**Kick-off: floor-standing bath mixer**

Bathroom dealers sell more and more baths that stand clear of the wall, and we have no tap for them. We need a single-lever mixer that stands on the floor beside the bath and fills it through a swivelling spout. It has no hand shower. Plan for 10,000 a year.

**Size**
- Top no higher than 1200 mm above the floor; outlet at least 800 mm above it and at least 190 mm from the column's axis.
- Spout swings through at least 120 degrees.
- Everything at floor level fits a 160 mm circle, with no fixings in view.
- No more than 7 kg, as one fitter holds it while making the joints.

**Site**
- The floor has a 60 mm opening over a void at least 40 mm deep. Hot and cold arrive on flexible tails with G1/2 male ends.
- The fitter must be able to make and test both joints above the floor, and reach them again later.
- Floors fall by up to 1 in 40. The column must still stand plumb.

**Water**
- 1.5 to 5 bar, 5 to 60 °C; 16 bar proof pressure when shut.
- 18 L/min at 3 bar.

**Use**
- No more than 20 N at the lever's end.
- Gaps around the moving handle stay under 2 mm, so that no finger is nipped.
- People lean on these things: 150 N sideways at the top of the spout and a 100 N pull at the lever's end must bend nothing permanently.

**Cost**
- Factory cost up to 150 euros.

We have die casting, sand casting, plating, injection moulding, turning and milling, presses, hot forging, tube bending, laser cutting, welding and brazing. Our regular suppliers cover valves, thermostats, hoses, seals, glass, extrusions and fasteners.

# The design

**What the column has to bear**

The worst load is 150 N at the top of the spout. I put the top at 1075 mm, so the foot sees about 150 × 1.055 = 158 N·m. Water pressure is mild by comparison. The foot therefore decides the column, and the fitter's work decides the foot.

**Keeping the water out of the column**

The column could be a casting with a hot and a cold passage. With 5 mm walls at 40 mm diameter, which I would allow for a casting this slender, it weighs 3.1 kg, and a partition adds 0.8 kg. A drawn tube with two hoses inside weighs 1.7 kg. The casting would bring the mixer to about 7.5 kg, over the limit, and a long cored casting costs more than stock tube. So the column is a dry tube that carries only bending, and two bought 800 mm braided hoses carry the water.

The hoses also solve the site problem. Their G1/2 swivel nuts come out above the floor, are joined and tested, then fold back into the 40 mm void. Nothing fixes the mixer's heading until the plate is screwed down.

**Column diameter**

The hoses are 12 mm thick with 14.5 mm ferrules. For one ferrule to pass the other hose, the foot needs a bore of at least 26.5 mm. A 32 × 2 tube would leave a threaded neck of 27.5 mm around that bore: 281 mm³ of section modulus and 560 MPa. That fails.

A 40 × 2 tube takes an M37 × 1 thread, whose minor diameter is close to the tube's own 36 mm bore. The flange's neck is then 35.5 mm over a 28 mm bore, 2690 mm³, so 59 MPa. The tube has 1.5 mm left over its thread, 1680 mm³, so 94 MPa, well within hard-drawn C260 brass, which yields above 300. The column is 667 mm long, screwed hard onto shoulders at both ends and locked with adhesive.

**A foot that levels and still hides**

A single flange screwed to the floor is cheaper, but its levelling screws would press on the tiles. The tipping load puts at least 160 N·m / 86 mm = 1.9 kN on one screw tip of about 6 mm, or about 65 MPa. So there are two pieces: an 8 mm stainless plate on the floor, and a forged brass flange above it. Three M8 screws push the flange up and three M8 bolts pull it down.

The widths follow outwards: bolts on an 86 mm circle, a 104 mm flange, floor screws on 120 mm where a driver reaches them beside the flange, a 138 mm plate and a 144 mm cover. The cover is drawn from 1 mm brass sheet and slides up the column. A soldered collar holds a rubber ring that grips the tube.

Over the bolt heads there are 6 mm of room. A fall of 1 in 40 lifts them by up to 2.6 mm.

**Mixing, and a handle with a steady gap**

Lapping our own ceramic discs for 10,000 mixers makes no sense at this cost. I buy a 35 mm cartridge complete. Its lever stroke is 25 degrees for flow, and it turns 50 degrees each way for temperature.

A hub that tilts in front of a flat barrel end would open a wedge on one side and close it on the other. Instead I put the cartridge's pivot inside the barrel and shape the barrel's end and a screwed-on dome as one ball of 20 mm radius about it. The hub's hollow has a radius of 20.5 mm. The gap between them stays between about 0.4 and 0.6 mm over the stroke.

The lever's end is 82.5 mm from the handle's axis. I expect 0.5 to 1.2 N·m from the cartridge, so 6 to 15 N. Under 100 N the 9 mm lever sees 88 MPa where it leaves the hub. Its shank stands 6 mm deep in a close seat, because the M6 stud alone, 4.5 mm at its relief, would see over 700 MPa.

**One forging for the waterways**

The body is a tee: 42 mm upright, 40 mm barrel, hot-forged in CW617N with both axes in the parting plane. Every passage is a straight drilling from an opening that is needed anyway, so there are no plugs. Hot and cold rise through 7 mm drillings to the cartridge. The mixed water leaves through a 10 mm one to the spout. The web between drillings and pocket is 2 mm; 16 bar in a 7 mm drilling gives about 3 MPa there.

**A spout that swings without wearing its seals**

The spout is 25 × 1.5 brass tube with one bend of 106 mm radius. Its outlet is 959 mm above the floor and 214 mm out. At its foot the moment is 150 × 0.284 = 43 N·m, or 69 MPa. A 1 mm wall would see 98 MPa, about where brass softened by brazing yields.

O-ring grooves 1.4 mm deep would cut almost through that tube, so a turned spigot is brazed into it. Two O-rings seal and give drag. Two moulded acetal rings, 23 mm apart, carry the tipping load and keep the spigot off the bore's wall; its foot rests on the bore's floor. A dog-point screw in a groove stops the spout lifting. An M20 × 1 aerator hides in a bush brazed into the tip.

The same groove limits the swing. Cut all the way round, it would let the spout point at the floor, and someone could slip or be scalded. So it ends on both sides, where the screw's tip stops the spout. 150 N sideways at the crown, 106 mm from the axis, makes 16 N·m, or 1.4 kN on the tip. The 3.5 mm tip of an M5 screw would see about 570 MPa. An M8 with a 5.5 mm tip sees about 130 MPa, and so does the groove's end, where soft CW617N yields at about 140. The groove leaves 2 mm of the spigot's wall, which the tipping load brings to 75 MPa at most. In the column's locked threads the 16 N·m makes less than 1 MPa.

**How the pieces are made**

- Flange and body: hot-forged, then turned and drilled. The volume pays for the dies.
- Column and gooseneck: stock tube, so no tooling beyond the bend.
- Cover: one shallow draw.
- Floor plate: laser-cut, then drilled and tapped. Bearing rings: injection-moulded.
- Spigot, nut, dome, collar, bush and lever: turned from bar. The hub is too, with its square socket broached. A 6 mm cutter mills the spigot's stop groove.
- Cartridge, hoses, aerator, seals and screws: bought.

**Order of assembly**

1. Braze spigot and bush into the gooseneck, with the spigot's stop groove facing away from the bend, then plate it. Solder the collar under the cover before plating too.
2. Bolt the flange to the plate, add the levelling screws, screw on the column and slide the cover over it.
3. Push the hoses up until their hexagons stand out. One tail has a 2 mm shank and the other 30 mm, so the hexagons do not sit side by side. Screw both into the body, then the body onto the column.
4. Fit cartridge and clamp nut, then the spout, pointing away from its screw's hole, and the screw, then dome, hub and lever.

**Check against the brief**

- Top 1075 mm, outlet 956 mm at its lowest edge, reach 214 mm: met.
- Swing: met, with 122 degrees between the groove's ends, 61 to each side of straight towards the bath. For this the fitter turns the mixer so that the spout's screw faces away from the bath. At the ends the outlet is 214 × cos 61° = 104 mm out, only 32 mm past the cover's edge, so there the water may still land on the bath's rim, or on the floor if the mixer stands further from the bath. The fitter must therefore set the cover close to the bath and try both ends. The risk stays open until we know how wide the buyer's bath rims are; wide ones need a longer reach.
- Foot: met, 144 mm, with all its screws under the cover.
- Mass: about 5.3 kg by adding up the pieces; to be weighed.
- Opening, void, G1/2 and access: met, with 24 mm nuts for a 56 mm hole and a 40 mm void; the hoses' maker has yet to confirm their 36 mm bend radius. Undoing the three bolts brings the joints up again.
- Fall of 1 in 40: met, but the highest bolt then keeps only about 5 mm of thread in the plate.
- 16 bar: body walls are ample, at 3 MPa against about 140, and hoses and cartridge are rated for it; the assembly is to be tested.
- 60 °C: the hoses are rated for 90 °C; the cartridge's rating is to be obtained.
- 18 L/min: estimated at 19 to 22 with the lever at mid-mix, to be tested. Missed on hot or cold alone, at about 14, because all the water then passes one hose, with a 6 mm bore in its tail, and one narrow window of the cartridge. The buyer must say whether one supply alone has to give 18; if so, we need wider hoses, a foot bore that passes them and a cartridge with wider windows, flow and lever force to be tested. The model below still has the present hoses, foot bore and cartridge.
- Lever force: to be tested, as it rests on the cartridge.
- Handle gaps: met at the seam between hub and barrel, about 1 mm at the widest. Missed under the barrel, where the space between hub and upright closes from 20 to 11 mm as the lever is pulled, though this corner is open below and the hub's underside slopes away at 25 degrees. The middle of a 16 mm finger pushed right into it lies 28 mm below the handle's axis and 6 mm inward of the pivot, which leaves 28 × cos 25° + 6 × sin 25° − 20 = 7.9 mm to the hub, just its own radius. A 20 mm thumb is pressed by about 1 mm and can slip out downwards; a barrel 3 mm longer would free it. We must ask the buyer whether that is enough.
- 150 N: met by the sums in the flange's neck and the column. Still to be worked out are the flange's 7 mm rim at the bolts and the floor screws, one of which takes about 0.8 kN. The brazed foot of the spout has a thin margin, and the upper acetal ring bears about 24 MPa in warm water, or about 31 MPa with the spout against a stop, as it then also takes two thirds of the 1.4 kN on the screw's tip; both are to be tested. So are the ends of the spout's groove: their margin is thin too, and a push at the outlet instead of the top reaches the same 16 N·m at 74 N.
- 100 N: met in the lever, at 88 MPa against about 140. Missed in the cartridge as drawn: a sideways pull makes 8.3 N·m, or 790 N on its 2 × 4.5 mm acetal stop. That is 87 MPa, and acetal yields at about 65. It needs stronger stops; these and its plastic stem are to be tested.
- Cost: not costed, so the 150 euros stay unproven until the pieces are priced. Stock tube, bought cartridge and bought hoses serve it.

Two compromises remain. The bearing rings need 0.15 mm of play for moulding scatter and growth in hot water, which lets the outlet drop about 1.4 mm. And neither CW617N nor C260 resists dezincification, so aggressive water would call for another grade in the wetted pieces. Which waters the buyer sells into is to be settled before release.

design.py (build123d, millimetres) builds the pieces and their assembly, and ends with product, the parts list, where each made piece names the folder of its shop programs.

FILE: design.py
"""Floor-mounted single-lever bath mixer with a swivelling gooseneck spout."""

from math import asin, cos, degrees, radians, sin, tan

from build123d import *


# Outside
FLOOR = 40  # the finished floor, on which plate and cover lie; z = 0 is the bottom of the recess for the pipes
CROWN_Z, AXIS_Z = FLOOR + 1075, FLOOR + 742  # the crown of the spout, and the handle's axis
COVER_D, COVER_H, COVER_T, COVER_R, COVER_HOLE = 144, 28, 1, 2, 40.6
COLUMN_D, COLUMN_WALL, TUBE_EDGE = 40, 2, 0.3
BODY_D, BODY_UP, BODY_DOWN, BLEND = 42, 50, 55, 3  # above and below the handle's axis
BARREL_D, MOUTH = 40, 40.5  # the barrel's mouth, from the column's axis
PIVOT = 35  # the lever's pivot lies inside the barrel, whose end is a ball about it
HUB_RIM, HUB_END, LEVER_AT = 6.5, 38, 27  # from the pivot
LEVER_D, LEVER_TIP = 9, 82.5
SPOUT_D, SPOUT_WALL, BEND_R, BEND, TIP_L = 25, 1.5, 106, 167, 22
SWING, SWEEP = -12, 61  # the spout as drawn, and its swing to each side of straight away from its screw
TILT, MIX = 25, 50  # the lever's stroke, and its turn to each side
EDGE, LEAD = 0.5, 0.7  # chamfers on edges and on thread ends
FINE, RELIEF_W, RELIEF_DEEP = 1, 2, 0.75  # pitch of the fine threads, and their round-cornered relief grooves

# Floor plate, over the floor's opening for the pipes
PLATE_D, PLATE_H, PLATE_HOLE = 138, 8, 56
ANCHOR_PCD, ANCHOR_HOLE, ANCHORS = 120, 7, 4  # for the installer's 6 mm floor screws
BOLT_PCD, BOLT_D, BOLT_L, BOLT_HOLE, BOLTS, WASHER_T = 86, 8, 16, 9, 3, 1.6

# Foot flange and column threads (M37x1); the cover leaves room to jack the flange 2 degrees
FLANGE_D, FLANGE_T, HAT_D, HAT_H, FORGE_R = 104, 7, 64, 12, 2
FOOT_TAIL, FOOT_BORE, FOOT_EDGE, LEVEL_D, LEVEL_L = 20, 28, 1.5, 8, 10
TAIL_D, TAIL_L, COLUMN_THREAD = 37, 14, 22
BODY_FOOT = BODY_DOWN + TAIL_L
FLANGE_Z = FLOOR + PLATE_H
COLUMN_Z = FLANGE_Z + HAT_H
COLUMN_L = AXIS_Z - BODY_DOWN - COLUMN_Z

# Collar for the O-ring under the cover
COLLAR_D, COLLAR_H, COLLAR_GROOVE, COVER_RING = 48, 2.8, 42.4, (39.5, 1.5)
COLLAR_Z = FLOOR + COVER_H - COVER_T - COLLAR_H

# Pocket for a 35 mm flat-base cartridge; ports and lugs as (up, across) from its axis
POCKET_D, POCKET_DEEP, NUT_D, NUT_TAP, GUIDE_D = 35, 34, 36, 8, 36.4  # depths from the pivot; a plain bore leads from the mouth to the thread
FEED_Y, WATER_D, OUTLET, OUTLET_D = 8, 6.5, (5, 0), 9
FEEDS = [(-6, FEED_Y), (-6, -FEED_Y)]
LUGS, LUG_D, LUG_DEEP = [(8, 11), (8, -11)], 4, 3
FEED_D, RISE_D, WEB, OVERRUN = 7, 10, 2, 4  # the upright drillings, their wall to the pocket, and how far they run past the ports
BED = PIVOT - POCKET_DEEP
FEED_X, RISE_X = BED - WEB - FEED_D / 2, BED - WEB - RISE_D / 2

# Braided tap hoses: an M10x1 tail with two O-rings above, a G1/2 swivel nut to ISO 228 below
HOSE_D, HOSE_BORE, FERRULE_D, FERRULE_L = 12, 8, 14.5, 20
SOCKET_D, SEAL_D, SEAL_ROOT, SEAL_W, SEAL_RING = 11, 10.9, 8.6, 2, (8.5, 1.5)
NIPPLE_D, NIPPLE_BORE, NIPPLE_SEAL, NIPPLE_L, NIPPLE_TAP, NIPPLE_DRILL, NIPPLE_RINGS = 10, 6, 9, 21, 23, 25.5, (2.5, 6)
SHANK_D, GRIP_AF, GRIP_H = 13, 12, 5
INLET_D, INLET_PITCH, INLET_L, INLET_AF, INLET_H = 20.955, 1.814, 9, 24, 14
HOSE_Y, HOSE_BEND, HOSE_RUN = 6.5, FLANGE_Z - INLET_AF / 2, 44  # how they lie in the foot and in the recess
HOT, COLD = (1, 2, 105), (-1, 30, 150)  # side, shank (short and long, so that the hexagons pass) and heading under the floor

# Cartridge, heights from its pivot
CASE_D, CASE_BORE, SHOULDER, NECK_D, NECK_BORE, NECK_H = 34.8, 32, -6, 23, 19, 5
DISC_FACE, DISC_TOP, DISC_D, DISC_FLATS, HOLDER_T = -24, -10, 26.6, 22, 2
STEM, STEM_L, STEM_TAIL, KNUCKLE_D, PIVOT_D, STOP_ARC = 9, 29, 12, 6, 3, 10
GASKET_T, GASKET_W, SQUEEZE, PLAY = 1.5, 2, 0.3, 0.1
FIXED_WINDOW, WINDOW_AT, WINDOW_ARC = (6.2, 9.7), (110, 190), 60  # cold and hot: radii, first angles, span
MOVING_WINDOW, MOVING_ARC, CHAMBER_H, DISC_T, CHEEK_H = (11.2, 14.6), 32, 7.5, 2, 6
TRAVEL = STEM_TAIL * sin(radians(TILT))

# Clamp nut (M36x1), trim dome (M30x1) and the inside of the hub, heights from the pivot
NUT_BORE, TRIM_D, TRIM_L, HEX_AF, NUT_TOP = 23.5, 30, 7, 26, 12
HEX_D = TRIM_D - 2 * LEAD
DOME_R, DOME_SEAT, DOME_H, SKIRT_D, SKIRT_END, DOME_TAP = BARREL_D / 2, MOUTH - PIVOT, 13.5, 35.5, 1, 9
HOLLOW_R, HOLLOW_H, PILOT_D, PILOT_END = 20.5, 19, 9.3, 31.5
LEVER_SEAT, LEVER_FIT, STUD_D, STUD_L = 14, 8.97, 6, 9  # the lever's shank stands in a close seat, which takes its bending
GRUB_D, GRUB_L, GRUB_AT, CAP_D, CAP_DEEP, CAP_HEAD = 5, 10, 24, 6, 5, (8, 1)

# Swivel, heights from the floor of its bore
SWIVEL_D, SWIVEL_DEEP, ENTRY_D, ENTRY_DEEP = 25, 30, 26.2, 2
SPIGOT_D, SPIGOT_L, SPIGOT_BORE, SPIGOT_FLARE, LAP, BRAZE_GAP = 24.6, 29, 16, 1, 12, 0.2  # it stands back, so that the bearing rings carry
GLAND_ROOT, GLAND_W, GLAND_AT, SWIVEL_RING = 21.8, 2.7, (7.5, 11.5), (21.5, 2)
KEEP_ROOT, KEEP_W, KEEP_END, KEEP_AT, KEEP_D, DOG_D, DOG_L, DOG_GAP = 20, 6.2, 6, 18.5, 8, 5.5, 2.5, 0.3  # the screw's tip also stops the swing, in the groove's round ends
KEEP_ARC = SWEEP - degrees(asin(KEEP_END / SPIGOT_D) - asin(DOG_D / SPIGOT_D))  # to the middle of each end, which is a little wider than the tip
RECESS_D, RECESS_W, RECESS_RAMP = 26.4, 8.2, 1.4  # lets the O-rings pass the screw hole uncut
RING_ROOT, RING_W, RING_AT, RING_D, RING_SPLIT = 22, 4, (3, 26), 24.85, 2  # a running fit with room for the moulded wall, hot and wet
LAP_D = SPOUT_D - 2 * SPOUT_WALL - BRAZE_GAP
KEEP_Z = BODY_UP - SWIVEL_DEEP + KEEP_AT
SWIVEL_Z = AXIS_Z + BODY_UP - SWIVEL_DEEP
SPOUT_Z = SWIVEL_Z + SPIGOT_L
SPOUT_RISE = CROWN_Z - SPOUT_D / 2 - BEND_R - SPOUT_Z

# Tip bush for a hidden M20x1 aerator
BUSH_L, BUSH_BORE, BUSH_SEAT, BUSH_TAP = 15, 15, 12, 9
AERATOR_D, AERATOR_THREAD, INSERT_D, AERATOR_WASHER = 20, 7, 18.5, 2

CUT = Mode.SUBTRACT
ON_END = (Align.CENTER, Align.CENTER, Align.MIN)
SIDE = Plane((0, 0, 0), x_dir=(0, 0, 1), z_dir=(1, 0, 0))  # z along the barrel, x up the lever


def rod(d, z0, z1, mode=Mode.ADD):
    """A round step or bore along z."""
    with Locations((0, 0, min(z0, z1))):
        Cylinder(d / 2, abs(z1 - z0), align=ON_END, mode=mode)


def drill(d, z0, z1):
    """A blind hole from z0 to z1, and the drill's point beyond it."""
    rod(d, z0, z1, CUT)
    with Locations(Plane((0, 0, z1), z_dir=(0, 0, z1 - z0))):
        Cone(d / 2, 0, point(d), align=ON_END, mode=CUT)


def point(d):
    """Length of a 140 degree drill point."""
    return d / 2 * tan(radians(20))


def ball(r, z0, z1, mode=Mode.ADD):
    """The slice of a sphere about the origin between two heights."""
    Sphere(r, degrees(asin(z0 / r)), degrees(asin(z1 / r)), align=None, mode=mode)


def groove(d, root, z, width):
    """A groove round a diameter d, centred on z."""
    add(Pos(Z=z) * (Cylinder(d / 2 + 1, width, mode=Mode.PRIVATE) - Cylinder(root / 2, width, mode=Mode.PRIVATE)), mode=CUT)


def relief(d, z, way):
    """The relief groove of a male thread that runs from its shoulder at z, up (1) or down (-1)."""
    with BuildSketch(Plane.XZ, mode=Mode.PRIVATE) as section, Locations((d / 2, z + way * RELIEF_W / 2)):
        SlotOverall(RELIEF_W, 2 * RELIEF_DEEP, rotation=90)
    revolve(section.sketch, mode=CUT)


def rims(builder, d, z):
    """The circular edges of diameter d at height z."""
    circles = builder.edges().filter_by(GeomType.CIRCLE).filter_by(lambda e: abs(2 * e.radius - d) < 0.01)
    return circles.filter_by(lambda e: abs(e.arc_center.Z - z) < 0.01 and abs(e.normal().Z) > 0.99)


def sector(r0, r1, start, end):
    """A piece of a ring, between two angles."""
    with BuildSketch(mode=Mode.PRIVATE) as ring:
        with BuildLine():
            inner, outer = (CenterArc((0, 0), r, start, end - start) for r in (r0, r1))
            Line(inner @ 0, outer @ 0)
            Line(inner @ 1, outer @ 1)
        make_face()
    return ring.sketch


# Foot

def make_floor_plate():
    with BuildPart() as plate:
        rod(PLATE_D, 0, PLATE_H)
        Hole(PLATE_HOLE / 2)
        with PolarLocations(BOLT_PCD / 2, BOLTS):
            Hole(BOLT_D / 2)
        with PolarLocations(ANCHOR_PCD / 2, ANCHORS, 180 / ANCHORS):
            Hole(ANCHOR_HOLE / 2)
    return plate.part


def make_foot_flange():
    with BuildPart() as flange:
        rod(FLANGE_D, 0, FLANGE_T)
        rod(HAT_D, FLANGE_T, HAT_H)
        fillet(rims(flange, HAT_D, FLANGE_T), FORGE_R)
        rod(TAIL_D, HAT_H, HAT_H + FOOT_TAIL)
        relief(TAIL_D, HAT_H, 1)
        chamfer(rims(flange, TAIL_D, HAT_H + FOOT_TAIL), LEAD)
        chamfer(rims(flange, FLANGE_D, 0), EDGE)
        Hole(FOOT_BORE / 2)
        chamfer(rims(flange, FOOT_BORE, 0) + rims(flange, FOOT_BORE, HAT_H + FOOT_TAIL), FOOT_EDGE)
        with PolarLocations(BOLT_PCD / 2, BOLTS):
            Hole(BOLT_HOLE / 2)
        with PolarLocations(BOLT_PCD / 2, BOLTS, 180 / BOLTS):
            Hole(LEVEL_D / 2)
    return flange.part


def make_column():
    with BuildPart() as column:
        with BuildSketch():
            Circle(COLUMN_D / 2)
            Circle(COLUMN_D / 2 - COLUMN_WALL, mode=CUT)
        extrude(amount=COLUMN_L)
        chamfer(rims(column, COLUMN_D, 0) + rims(column, COLUMN_D, COLUMN_L), TUBE_EDGE)
        rod(TAIL_D, 0, COLUMN_THREAD, CUT)
        rod(TAIL_D, COLUMN_L - COLUMN_THREAD, COLUMN_L, CUT)
    return column.part


def make_cover():
    with BuildPart() as cover:
        rod(COVER_D, 0, COVER_H)
        fillet(rims(cover, COVER_D, COVER_H), COVER_R)
        offset(amount=-COVER_T, openings=cover.faces().sort_by(Axis.Z)[0])
        Hole(COVER_HOLE / 2)
    return cover.part


def make_cover_collar():
    with BuildPart() as collar:
        rod(COLLAR_D, 0, COLLAR_H)
        Hole(COVER_HOLE / 2)
        rod(COLLAR_GROOVE, COLLAR_H - SEAL_W, COLLAR_H, CUT)
    return collar.part


# Body and handle

def tee(up, down, out):
    """The body's outside, with its origin where the two axes cross."""
    with BuildPart() as forging:
        with Locations(Rot(Z=180)):
            rod(BODY_D, -down, up)
        with Locations(SIDE):
            rod(BARREL_D, 0, out)
        fillet(forging.edges().filter_by(GeomType.BSPLINE), BLEND)
    return forging.part


def make_body():
    with BuildPart() as body:
        add(tee(BODY_UP, BODY_DOWN, PIVOT))
        with Locations(SIDE.offset(PIVOT)):
            ball(DOME_R, 0, DOME_SEAT)
        chamfer(rims(body, BODY_D, BODY_UP) + rims(body, BODY_D, -BODY_DOWN), EDGE)
        rod(TAIL_D, -BODY_FOOT, -BODY_DOWN)
        relief(TAIL_D, -BODY_DOWN, -1)
        chamfer(rims(body, TAIL_D, -BODY_FOOT), LEAD)
        # swivel bore, and the mixed water's way up to it
        rod(SWIVEL_D, BODY_UP - SWIVEL_DEEP, BODY_UP, CUT)
        with Locations((0, 0, BODY_UP - ENTRY_DEEP)):
            Cone(SWIVEL_D / 2, ENTRY_D / 2, ENTRY_DEEP, align=ON_END, mode=CUT)
        with Locations((RISE_X, 0)):
            drill(RISE_D, BODY_UP, OUTLET[0] - OVERRUN)
        with BuildSketch(Plane.XZ), Locations((0, KEEP_Z)):
            flat, ramp = RECESS_W / 2, RECESS_W / 2 + RECESS_RAMP
            Polygon((0, -ramp), (SWIVEL_D / 2, -ramp), (RECESS_D / 2, -flat), (RECESS_D / 2, flat), (SWIVEL_D / 2, ramp), (0, ramp), align=None)
        revolve(mode=CUT)
        with Locations(Plane((0, 0, KEEP_Z), z_dir=(0, 1, 0))):
            rod(KEEP_D, 0, BODY_D, CUT)
        # hose sockets and the hot and cold drillings
        with Locations((FEED_X, FEED_Y, -BODY_FOOT), (FEED_X, -FEED_Y, -BODY_FOOT)):
            rod(SOCKET_D, 0, NIPPLE_SEAL, CUT)
            rod(NIPPLE_D, 0, NIPPLE_TAP, CUT)
            drill(NIPPLE_D - FINE, 0, NIPPLE_DRILL)
            drill(FEED_D, 0, BODY_FOOT + FEEDS[0][0] + OVERRUN)
        chamfer(rims(body, SOCKET_D, -BODY_FOOT), EDGE)
        # cartridge pocket
        with Locations(SIDE):
            rod(POCKET_D, BED, MOUTH, CUT)
            rod(NUT_D, PIVOT - NUT_TAP, PIVOT, CUT)
            rod(GUIDE_D, PIVOT, MOUTH, CUT)
            with Locations(*FEEDS):
                drill(WATER_D, MOUTH, FEED_X)
            with Locations(OUTLET):
                drill(OUTLET_D, MOUTH, RISE_X)
            with Locations(*LUGS):
                drill(LUG_D, MOUTH, BED - LUG_DEEP)
    return body.part


def make_clamp_nut():
    with BuildPart() as nut:
        rod(NUT_D, SHOULDER, 0)
        rod(TRIM_D, 0, TRIM_L)
        chamfer(rims(nut, NUT_D, SHOULDER) + rims(nut, NUT_D, 0) + rims(nut, TRIM_D, TRIM_L), LEAD)
        relief(TRIM_D, 0, 1)
        with BuildSketch(Plane.XY.offset(TRIM_L)):
            RegularPolygon(HEX_AF / 2, 6, major_radius=False)
            Circle(HEX_D / 2, mode=Mode.INTERSECT)
        extrude(amount=NUT_TOP - TRIM_L)
        Hole(NUT_BORE / 2)
    return nut.part


def make_trim_dome():
    with BuildPart() as dome:
        ball(DOME_R, DOME_SEAT, DOME_H)
        rod(SKIRT_D, SKIRT_END, DOME_SEAT)
        Hole((TRIM_D - FINE) / 2)
        rod(TRIM_D, 0, DOME_TAP, CUT)
    return dome.part


def make_hub():
    with BuildPart() as hub:
        rod(BARREL_D, HUB_RIM, HUB_END)
        chamfer(rims(hub, BARREL_D, HUB_END), EDGE)
        ball(HOLLOW_R, 0, HOLLOW_H, CUT)  # rides over the dome and the barrel's end
        rod(PILOT_D, HOLLOW_H, PILOT_END, CUT)
        Box(STEM + PLAY, STEM + PLAY, STEM_L, align=ON_END, mode=CUT)
        with Locations(Pos(Z=LEVER_AT) * SIDE.location):
            rod(LEVER_D, LEVER_SEAT, BARREL_D, CUT)
            rod(STUD_D, 0, LEVER_SEAT, CUT)
        with Locations(Pos(Z=GRUB_AT) * SIDE.location):
            rod(GRUB_D, -BARREL_D, 0, CUT)
            rod(CAP_D, -BARREL_D, CAP_DEEP - BARREL_D / 2, CUT)
    return hub.part


def make_lever():
    with BuildPart() as lever:
        rod(LEVER_FIT, 0, BARREL_D / 2 - LEVER_SEAT)
        rod(LEVER_D, BARREL_D / 2 - LEVER_SEAT, LEVER_TIP - LEVER_SEAT)
        rod(STUD_D, -STUD_L, 0)
        relief(STUD_D, 0, -1)
        chamfer(rims(lever, LEVER_D, LEVER_TIP - LEVER_SEAT), EDGE)
        chamfer(rims(lever, LEVER_FIT, 0), TUBE_EDGE)
        chamfer(rims(lever, STUD_D, -STUD_L), LEAD)
    return lever.part


# Spout

def make_gooseneck():
    with BuildPart() as neck:
        with BuildLine(Plane.YZ):
            rise = Line((0, 0), (0, SPOUT_RISE))
            arch = JernArc(rise @ 1, rise % 1, BEND_R, BEND)
            PolarLine(arch @ 1, TIP_L, direction=arch % 1)
        with BuildSketch():
            Circle(SPOUT_D / 2)
            Circle(SPOUT_D / 2 - SPOUT_WALL, mode=CUT)
        sweep()
        chamfer([end.outer_wire().edge() for end in neck.faces().filter_by(GeomType.PLANE)], TUBE_EDGE)
    return neck.part


def make_spigot():
    with BuildPart() as spigot:
        rod(SPIGOT_D, 0, SPIGOT_L)
        rod(LAP_D, SPIGOT_L, SPIGOT_L + LAP)
        chamfer(rims(spigot, SPIGOT_D, 0) + rims(spigot, LAP_D, SPIGOT_L + LAP), EDGE)
        for z in GLAND_AT:
            groove(SPIGOT_D, GLAND_ROOT, z, GLAND_W)
        for z in RING_AT:
            groove(SPIGOT_D, RING_ROOT, z, RING_W)
        # the retaining screw's groove, with a round end on each side to stop the swing
        extrude(Pos(Z=KEEP_AT - KEEP_W / 2) * sector(KEEP_ROOT / 2, SPIGOT_D / 2 + 1, 90 - KEEP_ARC, 90 + KEEP_ARC), KEEP_W, dir=(0, 0, 1), mode=CUT)
        for end in (-KEEP_ARC, KEEP_ARC):
            with Locations(Plane((0, 0, KEEP_AT), z_dir=Vector(0, 1).rotate(Axis.Z, end))):
                rod(KEEP_END, KEEP_ROOT / 2 + PLAY, SPIGOT_D, CUT)
        Hole(SPIGOT_BORE / 2)
        chamfer(rims(spigot, SPIGOT_BORE, 0), SPIGOT_FLARE)
    return spigot.part


def make_bearing_ring():
    with BuildPart() as ring:
        with BuildSketch():
            Circle(RING_D / 2)
            Circle(RING_ROOT / 2, mode=CUT)
            Rectangle(RING_D, RING_SPLIT, align=(Align.MIN, Align.CENTER), mode=CUT)
        extrude(amount=RING_W / 2 - PLAY, both=True)
    return ring.part


def make_tip_bush():
    with BuildPart() as bush:
        rod(LAP_D, 0, BUSH_L)
        rod(AERATOR_D, 0, BUSH_TAP, CUT)
        rod(AERATOR_D - FINE, 0, BUSH_SEAT, CUT)
        Hole(BUSH_BORE / 2)
    return bush.part


# Bought parts

def hexagon(af, z0, z1):
    """Spanner flats along z."""
    with BuildSketch(Plane.XY.offset(z0), mode=Mode.PRIVATE) as flats:
        RegularPolygon(af / 2, 6, major_radius=False)
    extrude(flats.sketch, z1 - z0)


def make_hose_tail(shank):
    with BuildPart() as tail:
        rod(NIPPLE_D, 0, NIPPLE_L)
        rod(SEAL_D, 0, NIPPLE_SEAL - EDGE)
        for z in NIPPLE_RINGS:
            groove(SEAL_D, SEAL_ROOT, z, SEAL_W)
        rod(SHANK_D, -shank, 0)
        hexagon(GRIP_AF, -shank - GRIP_H, -shank)
        rod(FERRULE_D, -shank - GRIP_H - FERRULE_L, -shank - GRIP_H)
        Hole(NIPPLE_BORE / 2)
    return tail.part


def make_hose_nut():
    # swivel nut, washer and ferrule as one
    with BuildPart() as nut:
        hexagon(INLET_AF, 0, INLET_H)
        rod(FERRULE_D, INLET_H, INLET_H + FERRULE_L)
        rod(INLET_D, 0, INLET_L, CUT)
        Hole(HOSE_BORE / 2)
    return nut.part


def tail_place(side):
    """The shoulder of a hose's tail, on the body's foot."""
    return Pos(FEED_X, side * FEED_Y, AXIS_Z - BODY_FOOT)


def nut_place(side, heading):
    """The mouth of a hose's nut, with z into the hose."""
    reach = HOSE_BEND + HOSE_RUN + FERRULE_L + INLET_H
    return Pos(0, side * HOSE_Y, FLANGE_Z - HOSE_BEND) * Rot(Z=heading) * Pos(X=reach) * Rot(Y=-90) * Rot(Z=90)

def make_hose(side, shank, heading):
    top = (tail_place(side) * Pos(Z=-shank - GRIP_H - FERRULE_L)).position
    foot, down, out = Vector(0, side * HOSE_Y, FLANGE_Z), Vector(0, 0, -1), Vector(1, 0).rotate(Axis.Z, heading)
    with BuildPart() as hose:
        with BuildLine():
            Spline(top, foot, tangents=(down, down))
            bend = TangentArc(foot, foot + (down + out) * HOSE_BEND, tangent=down)
            Line(bend @ 1, bend @ 1 + out * HOSE_RUN)
        with BuildSketch(Plane(top)):
            Circle(HOSE_D / 2)
            Circle(HOSE_BORE / 2, mode=CUT)
        sweep()
        add([tail_place(side) * make_hose_tail(shank), nut_place(side, heading) * make_hose_nut()])
    return hose.part


def gasket_outline(grow):
    """Three linked beads, one round each port of the cartridge."""
    ports = [(OUTLET, OUTLET_D)] + [(feed, WATER_D) for feed in FEEDS]
    with BuildSketch(mode=Mode.PRIVATE) as beads:
        for feed in FEEDS:
            SlotCenterPoint((Vector(OUTLET) + Vector(feed)) / 2, feed, GASKET_W + 2 * grow)
        for at, d in ports:
            with Locations(at):
                Circle(d / 2 + EDGE + GASKET_W + grow)
                Circle(d / 2 + EDGE - grow, mode=CUT)
    return beads.sketch


def make_cartridge_gasket():
    with BuildPart() as gasket:
        with BuildSketch(Plane.XY.offset(-POCKET_DEEP - SQUEEZE)):
            add(gasket_outline(0))
        extrude(amount=GASKET_T)
    return gasket.part


def make_cartridge_case():
    # housing, base and fixed ceramic disc as one
    with BuildPart() as case:
        rod(CASE_D, -POCKET_DEEP, SHOULDER)
        rod(NECK_D, SHOULDER, NECK_H)
        rod(CASE_BORE, DISC_FACE, DISC_TOP + HOLDER_T, CUT)
        rod(NECK_BORE, DISC_TOP, NECK_H, CUT)
        with Locations(*LUGS):
            rod(LUG_D - 2 * PLAY, EDGE - POCKET_DEEP - LUG_DEEP, -POCKET_DEEP)
        with Locations(OUTLET):
            rod(OUTLET_D, -POCKET_DEEP, DISC_FACE, CUT)
        with Locations(*FEEDS):
            rod(WATER_D, -POCKET_DEEP, DISC_FACE - DISC_T, CUT)
        for start in WINDOW_AT:
            extrude(Pos(Z=DISC_FACE) * sector(*FIXED_WINDOW, start, start + WINDOW_ARC), CHAMBER_H, dir=(0, 0, -1), mode=CUT)
        extrude(Pos(Z=-POCKET_DEEP) * gasket_outline(SQUEEZE), GASKET_T - SQUEEZE, dir=(0, 0, 1), mode=CUT)
        extrude(sector(STEM, NECK_D, -MIX - STOP_ARC, MIX + STOP_ARC), NECK_H, dir=(0, 0, 1), mode=CUT)
    return case.part

def make_cartridge_disc():
    # moving ceramic disc and its carrier as one
    with BuildPart() as disc:
        with BuildSketch(Plane.XY.offset(DISC_FACE)), Locations((-TRAVEL / 2, 0)):
            Circle(DISC_D / 2)
            Rectangle(DISC_D, DISC_FLATS, mode=Mode.INTERSECT)
        extrude(amount=DISC_TOP - DISC_FACE)
        # inlet window, outlet window and the mixing chamber between them
        extrude(Pos(Z=DISC_FACE) * sector(*MOVING_WINDOW, 180 - MOVING_ARC, 180 + MOVING_ARC), CHAMBER_H, dir=(0, 0, 1), mode=CUT)
        rod(OUTLET_D, DISC_FACE, DISC_FACE + CHAMBER_H, CUT)
        with Locations((0, 0, DISC_FACE + DISC_T)):
            Box(MOVING_WINDOW[0] + 1, OUTLET_D + 1, CHAMBER_H - DISC_T, align=(Align.MAX, Align.CENTER, Align.MIN), mode=CUT)
        with Locations((0, 0, -STEM_TAIL - KNUCKLE_D / 2 - EDGE)):
            Box(KNUCKLE_D + PLAY / 2, STEM + PLAY, STEM_TAIL, align=ON_END, mode=CUT)
    return disc.part


def make_cartridge_holder():
    half = STEM / 2
    open_wall = (half + NECK_H * sin(radians(TILT))) / cos(radians(TILT))
    with BuildPart() as holder:
        rod(CASE_BORE - 2 * PLAY, DISC_TOP - CHEEK_H, DISC_TOP + HOLDER_T)
        with Locations((0, 0, DISC_TOP - CHEEK_H)):
            Box(CASE_BORE, DISC_FLATS + PLAY, CHEEK_H, align=ON_END, mode=CUT)
        rod(NECK_BORE - PLAY, DISC_TOP, NECK_H)
        extrude(Pos(Z=EDGE) * sector(STEM, NECK_D / 2, -STOP_ARC, STOP_ARC), NECK_H - EDGE, dir=(0, 0, 1))
        with BuildSketch(Plane.XZ):  # the slot's walls stop the stem, shut and open
            Polygon((half, NECK_H), (-open_wall, NECK_H), (-half, -half * tan(radians(TILT / 2))), (-half, DISC_TOP), (half + 3, DISC_TOP), (half, 1), align=None)
        extrude(amount=half + PLAY / 2, both=True, mode=CUT)
        Cylinder(PIVOT_D / 2 + PLAY / 4, NECK_D, rotation=(90, 0, 0), mode=CUT)
    return holder.part


def make_cartridge_stem():
    half = STEM / 2
    with BuildPart() as stem:
        with BuildSketch(Plane.XZ):
            Polygon((half, 0), (half, STEM_L), (-half, STEM_L), (-half, 0), (-1.5, -STEM_TAIL), (1.5, -STEM_TAIL), align=None)
            with Locations((0, -STEM_TAIL)):
                Circle(KNUCKLE_D / 2)
        extrude(amount=half, both=True)
        Cylinder(PIVOT_D / 2, NECK_BORE - 1, rotation=(90, 0, 0))
    return stem.part


def make_aerator():
    with BuildPart() as aerator:
        rod(AERATOR_D, 0, AERATOR_THREAD)
        rod(INSERT_D, 0, BUSH_SEAT - AERATOR_WASHER + SQUEEZE)
        rod(BUSH_BORE, 2, BUSH_SEAT, CUT)
        Hole(1.2)
        for ring in (1, 2):
            with PolarLocations(3 * ring, 6 * ring):
                Hole(1.2)
        with PolarLocations(AERATOR_D / 2, 4):  # notches for its key
            Box(4, 3, 3, mode=CUT)
    return aerator.part


def make_washer(bore, outside, thickness):
    with BuildPart() as washer:
        rod(outside, 0, thickness)
        Hole(bore / 2)
    return washer.part


def make_o_ring(bore, cord):
    with BuildPart() as ring:
        Torus((bore + cord) / 2, cord / 2)
    return ring.part


def make_grub_screw(d, length):
    with BuildPart() as screw:
        rod(d, -length, 0)
        chamfer(rims(screw, d, -length), d * 0.12)
        with BuildSketch():
            RegularPolygon(d / 4, 6, major_radius=False)
        extrude(amount=-d * 0.45, mode=CUT)
    return screw.part


def make_retaining_screw():
    with BuildPart() as screw:
        add(make_grub_screw(KEEP_D, GRUB_L - DOG_L))
        rod(DOG_D, -GRUB_L, DOG_L - GRUB_L)
    return screw.part


def make_foot_bolt():
    with BuildPart() as bolt:
        with BuildSketch(Plane.XZ):
            with BuildLine():
                Polyline((3.5, 4.4), (0, 4.4), (0, -BOLT_L), (BOLT_D / 2, -BOLT_L), (BOLT_D / 2, 0), (7, 0), (7, 0.8))
                RadiusArc((3.5, 4.4), (7, 0.8), 7)
            make_face()
        revolve()
        with BuildSketch(Plane.XY.offset(4.4)):
            RegularPolygon(2.5, 6, major_radius=False)
        extrude(amount=-3, mode=CUT)
    return bolt.part


def make_screw_cap():
    with BuildPart() as cap:
        rod(CAP_HEAD[0], -CAP_HEAD[1], 0)  # a nail goes under its rim where the hub curves away
        rod(CAP_D - SQUEEZE, 0, CAP_DEEP - EDGE)
        for z in (1, 3):
            rod(CAP_D + 2 * SQUEEZE, z, z + 1)
    return cap.part


if __name__ == "__main__":
    flip = Rot(X=180)
    pivot = Pos(PIVOT, 0, AXIS_Z) * SIDE.location
    lever, grub = (pivot * Pos(Z=z) * SIDE.location for z in (LEVER_AT, GRUB_AT))  # z up
    swivel = Pos(Z=SWIVEL_Z) * Rot(Z=SWING)
    tip = swivel * Pos(0, -BEND_R, SPIGOT_L + SPOUT_RISE) * Rot(X=BEND) * Pos(0, BEND_R, TIP_L) * flip  # z into the spout
    bolts = [Pos(Z=FLANGE_Z + FLANGE_T) * at for at in PolarLocations(BOLT_PCD / 2, BOLTS)]
    jacks = [Pos(Z=FLANGE_Z + LEVEL_L) * at for at in PolarLocations(BOLT_PCD / 2, BOLTS, 180 / BOLTS)]
    tails = [tail_place(side) for side, _, _ in (HOT, COLD)]
    inlets = [nut_place(side, heading) for side, _, heading in (HOT, COLD)]
    keep = Plane((0, KEEP_ROOT / 2 + DOG_GAP + GRUB_L, SWIVEL_Z + KEEP_AT), z_dir=(0, 1, 0)).location

    assembly = Compound(children=[
        Pos(Z=FLOOR) * make_floor_plate(),  # Floor plate-1
        Pos(Z=FLANGE_Z) * make_foot_flange(),  # Foot flange-1
        *[at * make_washer(8.4, 16, WASHER_T) for at in bolts],  # Foot washer
        *[at * Pos(Z=WASHER_T) * make_foot_bolt() for at in bolts],  # Foot bolt
        *[at * make_grub_screw(LEVEL_D, LEVEL_L) for at in jacks],  # Levelling screw
        Pos(Z=COLUMN_Z) * make_column(),  # Column-1
        Pos(Z=FLOOR) * make_cover(),  # Cover-1
        Pos(Z=COLLAR_Z) * make_cover_collar(),  # Cover collar-1
        Pos(Z=COLLAR_Z + COLLAR_H - SEAL_W / 2) * make_o_ring(*COVER_RING),  # Cover O-ring-1
        Location() * make_hose(*HOT),  # Hot hose-1
        Location() * make_hose(*COLD),  # Cold hose-1
        *[at * Pos(Z=z) * make_o_ring(*SEAL_RING) for at in tails for z in NIPPLE_RINGS],  # Hose O-ring
        Pos(Z=AXIS_Z) * make_body(),  # Body-1
        pivot * make_cartridge_case(),  # Cartridge case-1
        pivot * make_cartridge_gasket(),  # Cartridge gasket-1
        pivot * make_cartridge_holder(),  # Cartridge holder-1
        pivot * make_cartridge_disc(),  # Cartridge disc-1
        pivot * make_cartridge_stem(),  # Cartridge stem-1
        pivot * make_clamp_nut(),  # Clamp nut-1
        pivot * make_trim_dome(),  # Trim dome-1
        pivot * make_hub(),  # Hub-1
        lever * Pos(Z=LEVER_SEAT) * make_lever(),  # Lever-1
        grub * Pos(Z=-STEM / 2 - GRUB_L) * flip * make_grub_screw(GRUB_D, GRUB_L),  # Grub screw-1
        grub * Pos(Z=-BARREL_D / 2) * make_screw_cap(),  # Screw cap-1
        swivel * make_spigot(),  # Spigot-1
        *[swivel * Pos(Z=z) * make_o_ring(*SWIVEL_RING) for z in GLAND_AT],  # Swivel O-ring
        *[swivel * Pos(Z=z) * make_bearing_ring() for z in RING_AT],  # Bearing ring
        keep * make_retaining_screw(),  # Retaining screw-1
        swivel * Pos(Z=SPIGOT_L) * make_gooseneck(),  # Gooseneck-1
        tip * make_tip_bush(),  # Tip bush-1
        tip * Pos(Z=BUSH_SEAT - AERATOR_WASHER) * make_washer(BUSH_BORE, INSERT_D, AERATOR_WASHER),  # Aerator washer-1
        tip * make_aerator(),  # Aerator-1
    ])

    def thread(male, d, z0, z1, pitch=FINE, at=Location()):
        return {"male": male, "d": d, "pitch": pitch, "from": (at * Pos(Z=z0)).position, "to": (at * Pos(Z=z1)).position}

    def made(name, material, finish, *threads, **more):
        return {name: {"folder": name.lower().replace(" ", "_"), "material": material, "finish": finish, "threads": list(threads), **more}}

    def copies(name, *numbers):
        return [f"{name}-{n}" for n in numbers]

    def put(names, way, travel, **more):
        return {"put": names if isinstance(names, list) else [names], "from": way, "travel": travel, **more}

    def hose(name, kind, tail, inlet):
        return {name: {"bought": f"stainless-braided tap hose 800 mm with brass ends, M10x1 to G1/2 swivel nut and washer, 16 bar, 90 C, {kind}",
                       "material": "rubber EPDM", "finish": "stainless steel", "grams": 160,
                       "threads": [thread(True, NIPPLE_D, NIPPLE_SEAL, NIPPLE_L, at=tail), thread(False, INLET_D, 0, INLET_L, INLET_PITCH, inlet)]}}

    UP, DOWN, OUT, REAR = [0, 0, 1], [0, 0, -1], [1, 0, 0], [0, 1, 0]
    JET = list(-Plane(tip).z_dir)
    CARTRIDGE = "ceramic disc mixer cartridge 35 mm, flat base, 9 mm stem, 16 bar"
    BRASS, DRAWN = "brass CW617N", "brass C260"
    HOSES = ["Hot hose-1", "Cold hose-1"]
    COVER = ["Cover-1", "Cover collar-1", "Cover O-ring-1"]
    OUTFLOW = (tip * Pos(Z=BUSH_SEAT / 2)).position

    product = {
        "name": "Floor-mounted bath mixer",
        "yearly": 10000,
        "pieces": {
            **made("Floor plate", "stainless steel 304", "stainless steel"),
            **made("Foot flange", BRASS, "brass", thread(True, TAIL_D, HAT_H + RELIEF_W, HAT_H + FOOT_TAIL)),
            **made("Column", DRAWN, "chrome", thread(False, TAIL_D, 0, COLUMN_THREAD), thread(False, TAIL_D, COLUMN_L, COLUMN_L - COLUMN_THREAD)),
            **made("Cover", DRAWN, "chrome"),
            **made("Cover collar", BRASS, "chrome"),
            **made("Body", BRASS, "chrome", thread(True, TAIL_D, -BODY_DOWN - RELIEF_W, -BODY_FOOT), thread(False, NUT_D, PIVOT, PIVOT - NUT_TAP, at=SIDE.location),
                   *[thread(False, NIPPLE_D, NIPPLE_SEAL, NIPPLE_TAP, at=Pos(Z=-AXIS_Z) * at) for at in tails]),
            **made("Clamp nut", BRASS, "brass", thread(True, NUT_D, SHOULDER, 0), thread(True, TRIM_D, RELIEF_W, TRIM_L)),
            **made("Trim dome", BRASS, "chrome", thread(False, TRIM_D, SKIRT_END, DOME_TAP)),
            **made("Hub", BRASS, "chrome", thread(False, STUD_D, LEVER_SEAT, STEM / 2, at=Pos(Z=LEVER_AT) * SIDE.location)),
            **made("Lever", BRASS, "chrome", thread(True, STUD_D, -RELIEF_W, -STUD_L)),
            **made("Gooseneck", DRAWN, "chrome"),
            **made("Spigot", BRASS, "brass"),  # masked while the spout is plated
            **made("Tip bush", BRASS, "chrome", thread(False, AERATOR_D, 0, BUSH_TAP)),
            **made("Bearing ring", "acetal (POM)", "white plastic", flexible=True),
            **hose("Hot hose", "short tail, marked red", tails[0], inlets[0]),
            **hose("Cold hose", "long tail, marked blue", tails[1], inlets[1]),
            "Cartridge case": {"bought": CARTRIDGE, "material": "PA6-GF30", "finish": "blue plastic"},
            "Cartridge gasket": {"bought": CARTRIDGE, "material": "silicone", "finish": "light blue plastic"},
            "Cartridge holder": {"bought": CARTRIDGE, "material": "acetal (POM)", "finish": "white plastic"},
            "Cartridge disc": {"bought": CARTRIDGE, "material": "ceramic", "finish": "white plastic"},
            "Cartridge stem": {"bought": CARTRIDGE, "material": "PA6-GF30", "finish": "white plastic"},
            "Aerator": {"bought": "hidden aerator M20x1, full flow, turned by a service key", "material": "acetal (POM)", "finish": "grey plastic", "threads": [thread(True, AERATOR_D, 0, AERATOR_THREAD)]},
            "Aerator washer": {"bought": "flat sealing washer 15 x 18.5 x 2", "material": "rubber EPDM", "finish": "black rubber"},
            "Screw cap": {"bought": "ribbed rubber blanking plug for a 6 mm hole, 8 mm head", "material": "rubber EPDM", "finish": "grey plastic"},
            "Cover O-ring": {"bought": "ORING 39.5x1.5", "material": "rubber EPDM"},
            "Hose O-ring": {"bought": "ORING 8.5x1.5", "material": "rubber EPDM"},
            "Swivel O-ring": {"bought": "ORING 21.5x2", "material": "rubber EPDM"},
            "Foot bolt": {"bought": "ISO7380 M8x16", "material": "stainless steel 304", "finish": "stainless steel"},
            "Foot washer": {"bought": "ISO7089 M8", "material": "stainless steel 304", "finish": "stainless steel"},
            "Levelling screw": {"bought": "ISO4026 M8x10", "material": "stainless steel 304", "finish": "stainless steel"},
            "Retaining screw": {"bought": "dog point set screw M8x10, its dog turned to 5.5 x 2.5, with a nylon locking patch", "material": "stainless steel 304",
                                "finish": "stainless steel", "threads": [thread(True, KEEP_D, 0, DOG_L - GRUB_L, 1.25)]},
            "Grub screw": {"bought": "ISO4026 M5x10", "material": "stainless steel 304", "finish": "stainless steel"},
        },
        "bodies": {
            "frame": ["Floor plate-1"],
            "cover": COVER,
            "holder": ["Cartridge holder-1"],
            "disc": ["Cartridge disc-1"],
            "handle": ["Cartridge stem-1", "Hub-1", "Lever-1", "Grub screw-1", "Screw cap-1"],
            "spout": ["Spigot-1", "Gooseneck-1", "Tip bush-1", "Aerator-1", "Aerator washer-1", *copies("Bearing ring", 1, 2), *copies("Swivel O-ring", 1, 2)],
        },
        "joins": [
            # silver-brazed by torch
            ["Spigot-1", "Gooseneck-1", "solder"], ["Tip bush-1", "Gooseneck-1", "solder"],
            # soft-soldered, so that the sheet stays hard and flat
            ["Cover collar-1", "Cover-1", "solder"],
            # screwed hard onto their shoulders with anaerobic locker; at the body a medium grade, which lets go for a change of hoses
            ["Body-1", "Column-1", "glue"], ["Foot flange-1", "Column-1", "glue"], ["Lever-1", "Hub-1", "glue"],
            ["Screw cap-1", "Hub-1", "press"],
        ],
        "joints": [
            # the cartridge brakes both lever settings itself, by its preloaded discs
            {"name": "temperature", "type": "hinge", "on": "frame", "moves": "holder", "at": pivot.position, "axis": OUT, "range": [-MIX, MIX],
             "holds_by": ["Cartridge holder-1", "Cartridge case-1"]},
            {"name": "flow", "type": "hinge", "on": "holder", "moves": "handle", "at": pivot.position, "axis": REAR, "range": [0, TILT],
             "holds_by": ["Cartridge stem-1", "Cartridge holder-1"]},
            {"name": "disc", "type": "slide", "on": "holder", "moves": "disc", "at": (pivot * Pos(Z=DISC_TOP)).position, "axis": UP},
            {"name": "swivel", "type": "hinge", "on": "frame", "moves": "spout", "at": swivel.position, "axis": UP, "range": [-SWEEP - SWING, SWEEP - SWING],
             "holds_by": ["Swivel O-ring-1", "Body-1"]},
            # the cover slides between flange and body, and meets the floor first, as drawn; it can also turn on the column
            {"name": "cover", "type": "slide", "on": "frame", "moves": "cover", "at": [0, 0, COLLAR_Z], "axis": UP,
             "range": [COLUMN_Z - COLLAR_Z, AXIS_Z - BODY_DOWN - FLOOR - COVER_H], "holds_by": ["Cover O-ring-1", "Column-1"]},
        ],
        "loops": [{"between": ["disc", "handle"], "type": "slot", "at": (pivot * Pos(Z=-STEM_TAIL)).position, "axis": REAR, "along": OUT}],
        "stops": [
            *[{"joint": "flow", "at": end, "between": ["Cartridge stem-1", "Cartridge holder-1"]} for end in (0, TILT)],
            *[{"joint": "temperature", "at": end, "between": ["Cartridge holder-1", "Cartridge case-1"]} for end in (-MIX, MIX)],
            *[{"joint": "swivel", "at": end, "between": ["Spigot-1", "Retaining screw-1"]} for end in (-SWEEP - SWING, SWEEP - SWING)],
        ],
        "order": [
            {"group": "spout", "steps": [
                {"put": ["Gooseneck-1"]}, put("Spigot-1", DOWN, 15), put("Tip bush-1", JET, 18), put("Bearing ring-2", DOWN, 30),
                put("Swivel O-ring-2", DOWN, 15), put("Swivel O-ring-1", DOWN, 10), put("Bearing ring-1", DOWN, 6),
                put("Aerator washer-1", JET, 15), put("Aerator-1", JET, 15)]},
            {"group": "cover", "steps": [{"put": ["Cover-1"]}, put("Cover collar-1", DOWN, 30), put("Cover O-ring-1", DOWN, 30)]},
            {"group": "handle", "steps": [{"put": ["Hub-1"]}, put("Lever-1", UP, 18)]},
            {"put": ["Floor plate-1"]}, put("Foot flange-1", UP, 10), put(copies("Foot washer", 1, 2, 3), UP, 10), put(copies("Foot bolt", 1, 2, 3), UP, 20),
            put(copies("Levelling screw", 1, 2, 3), UP, 12), put("Column-1", UP, 22), put("@cover", UP, COLUMN_L + COVER_H),
            # the hoses are pushed up until their hexagons stand out of the column, are screwed into the body, and turn with it as it is screwed down
            *[{"put": [name], "in_place": "threaded"} for name in HOSES],
            put(copies("Hose O-ring", 1, 3), UP, 24), put(copies("Hose O-ring", 2, 4), UP, 24), put("Body-1", UP, 25),
            put([f"Cartridge {part}-1" for part in ("case", "gasket", "holder", "disc", "stem")], OUT, 45), put("Clamp nut-1", OUT, 38),
            put("@spout", UP, 35), put("Retaining screw-1", REAR, 12),
            put("Trim dome-1", OUT, 30), put("@handle", OUT, 30), put("Grub screw-1", DOWN, 18), put("Screw cap-1", DOWN, 8),
        ],
        "show": [
            {"move": {"swivel": -45}, "seconds": 1},
            {"move": {"flow": TILT}, "seconds": 1},
            {"move": {"temperature": MIX}, "seconds": 1},
            {"move": {"temperature": -MIX}, "seconds": 1.2},
            {"move": {"temperature": 0}, "seconds": 0.8},
            {"move": {"flow": 0}, "seconds": 0.7},
            {"move": {"swivel": 0}, "seconds": 0.8},
        ],
        # the rings' wall sets the swivel's play
        "tolerances": {"Bearing ring": {"features": [{"at": [0, RING_D / 2, 0], "size": [-0.1, 0.05]}, {"at": [0, RING_ROOT / 2, 0], "size": [-0.05, 0.1]}]}},
        "stands": False,
        "mounted": ["Floor plate-1"],  # by the installer's four floor screws, once the hoses are connected and the mixer is turned to face the bath
        "spec": {
            "size": [None, None, CROWN_Z],
            "mates": [[name, "G1/2"] for name in HOSES],
            "work": [{"drive": "flow", "by": "finger", "out": "disc", "travel": 5}],
            "loads": [{"on": "Body-1", "newtons": 150, "way": REAR}, {"joint": "flow", "newtons": 100}, {"joint": "temperature", "newton_metres": 6},
                      {"on": "Gooseneck-1", "newtons": 150, "way": list(Plane(swivel).y_dir), "at": (swivel * Pos(0, -BEND_R, CROWN_Z - SWIVEL_Z)).position},
                      *[{"in": name, "bar": 16} for name in ("Body-1", *HOSES)]],
            # each supply is 6 clear; its narrowest place is the window between the discs
            "flows": [{"of": "water", "bar": 5, "in": (at * Pos(Z=INLET_H)).position, "out": OUTFLOW, "open": {"flow": TILT}, "shut": {"flow": 0}, "bore": 3}
                      for at in inlets],
        },
    }
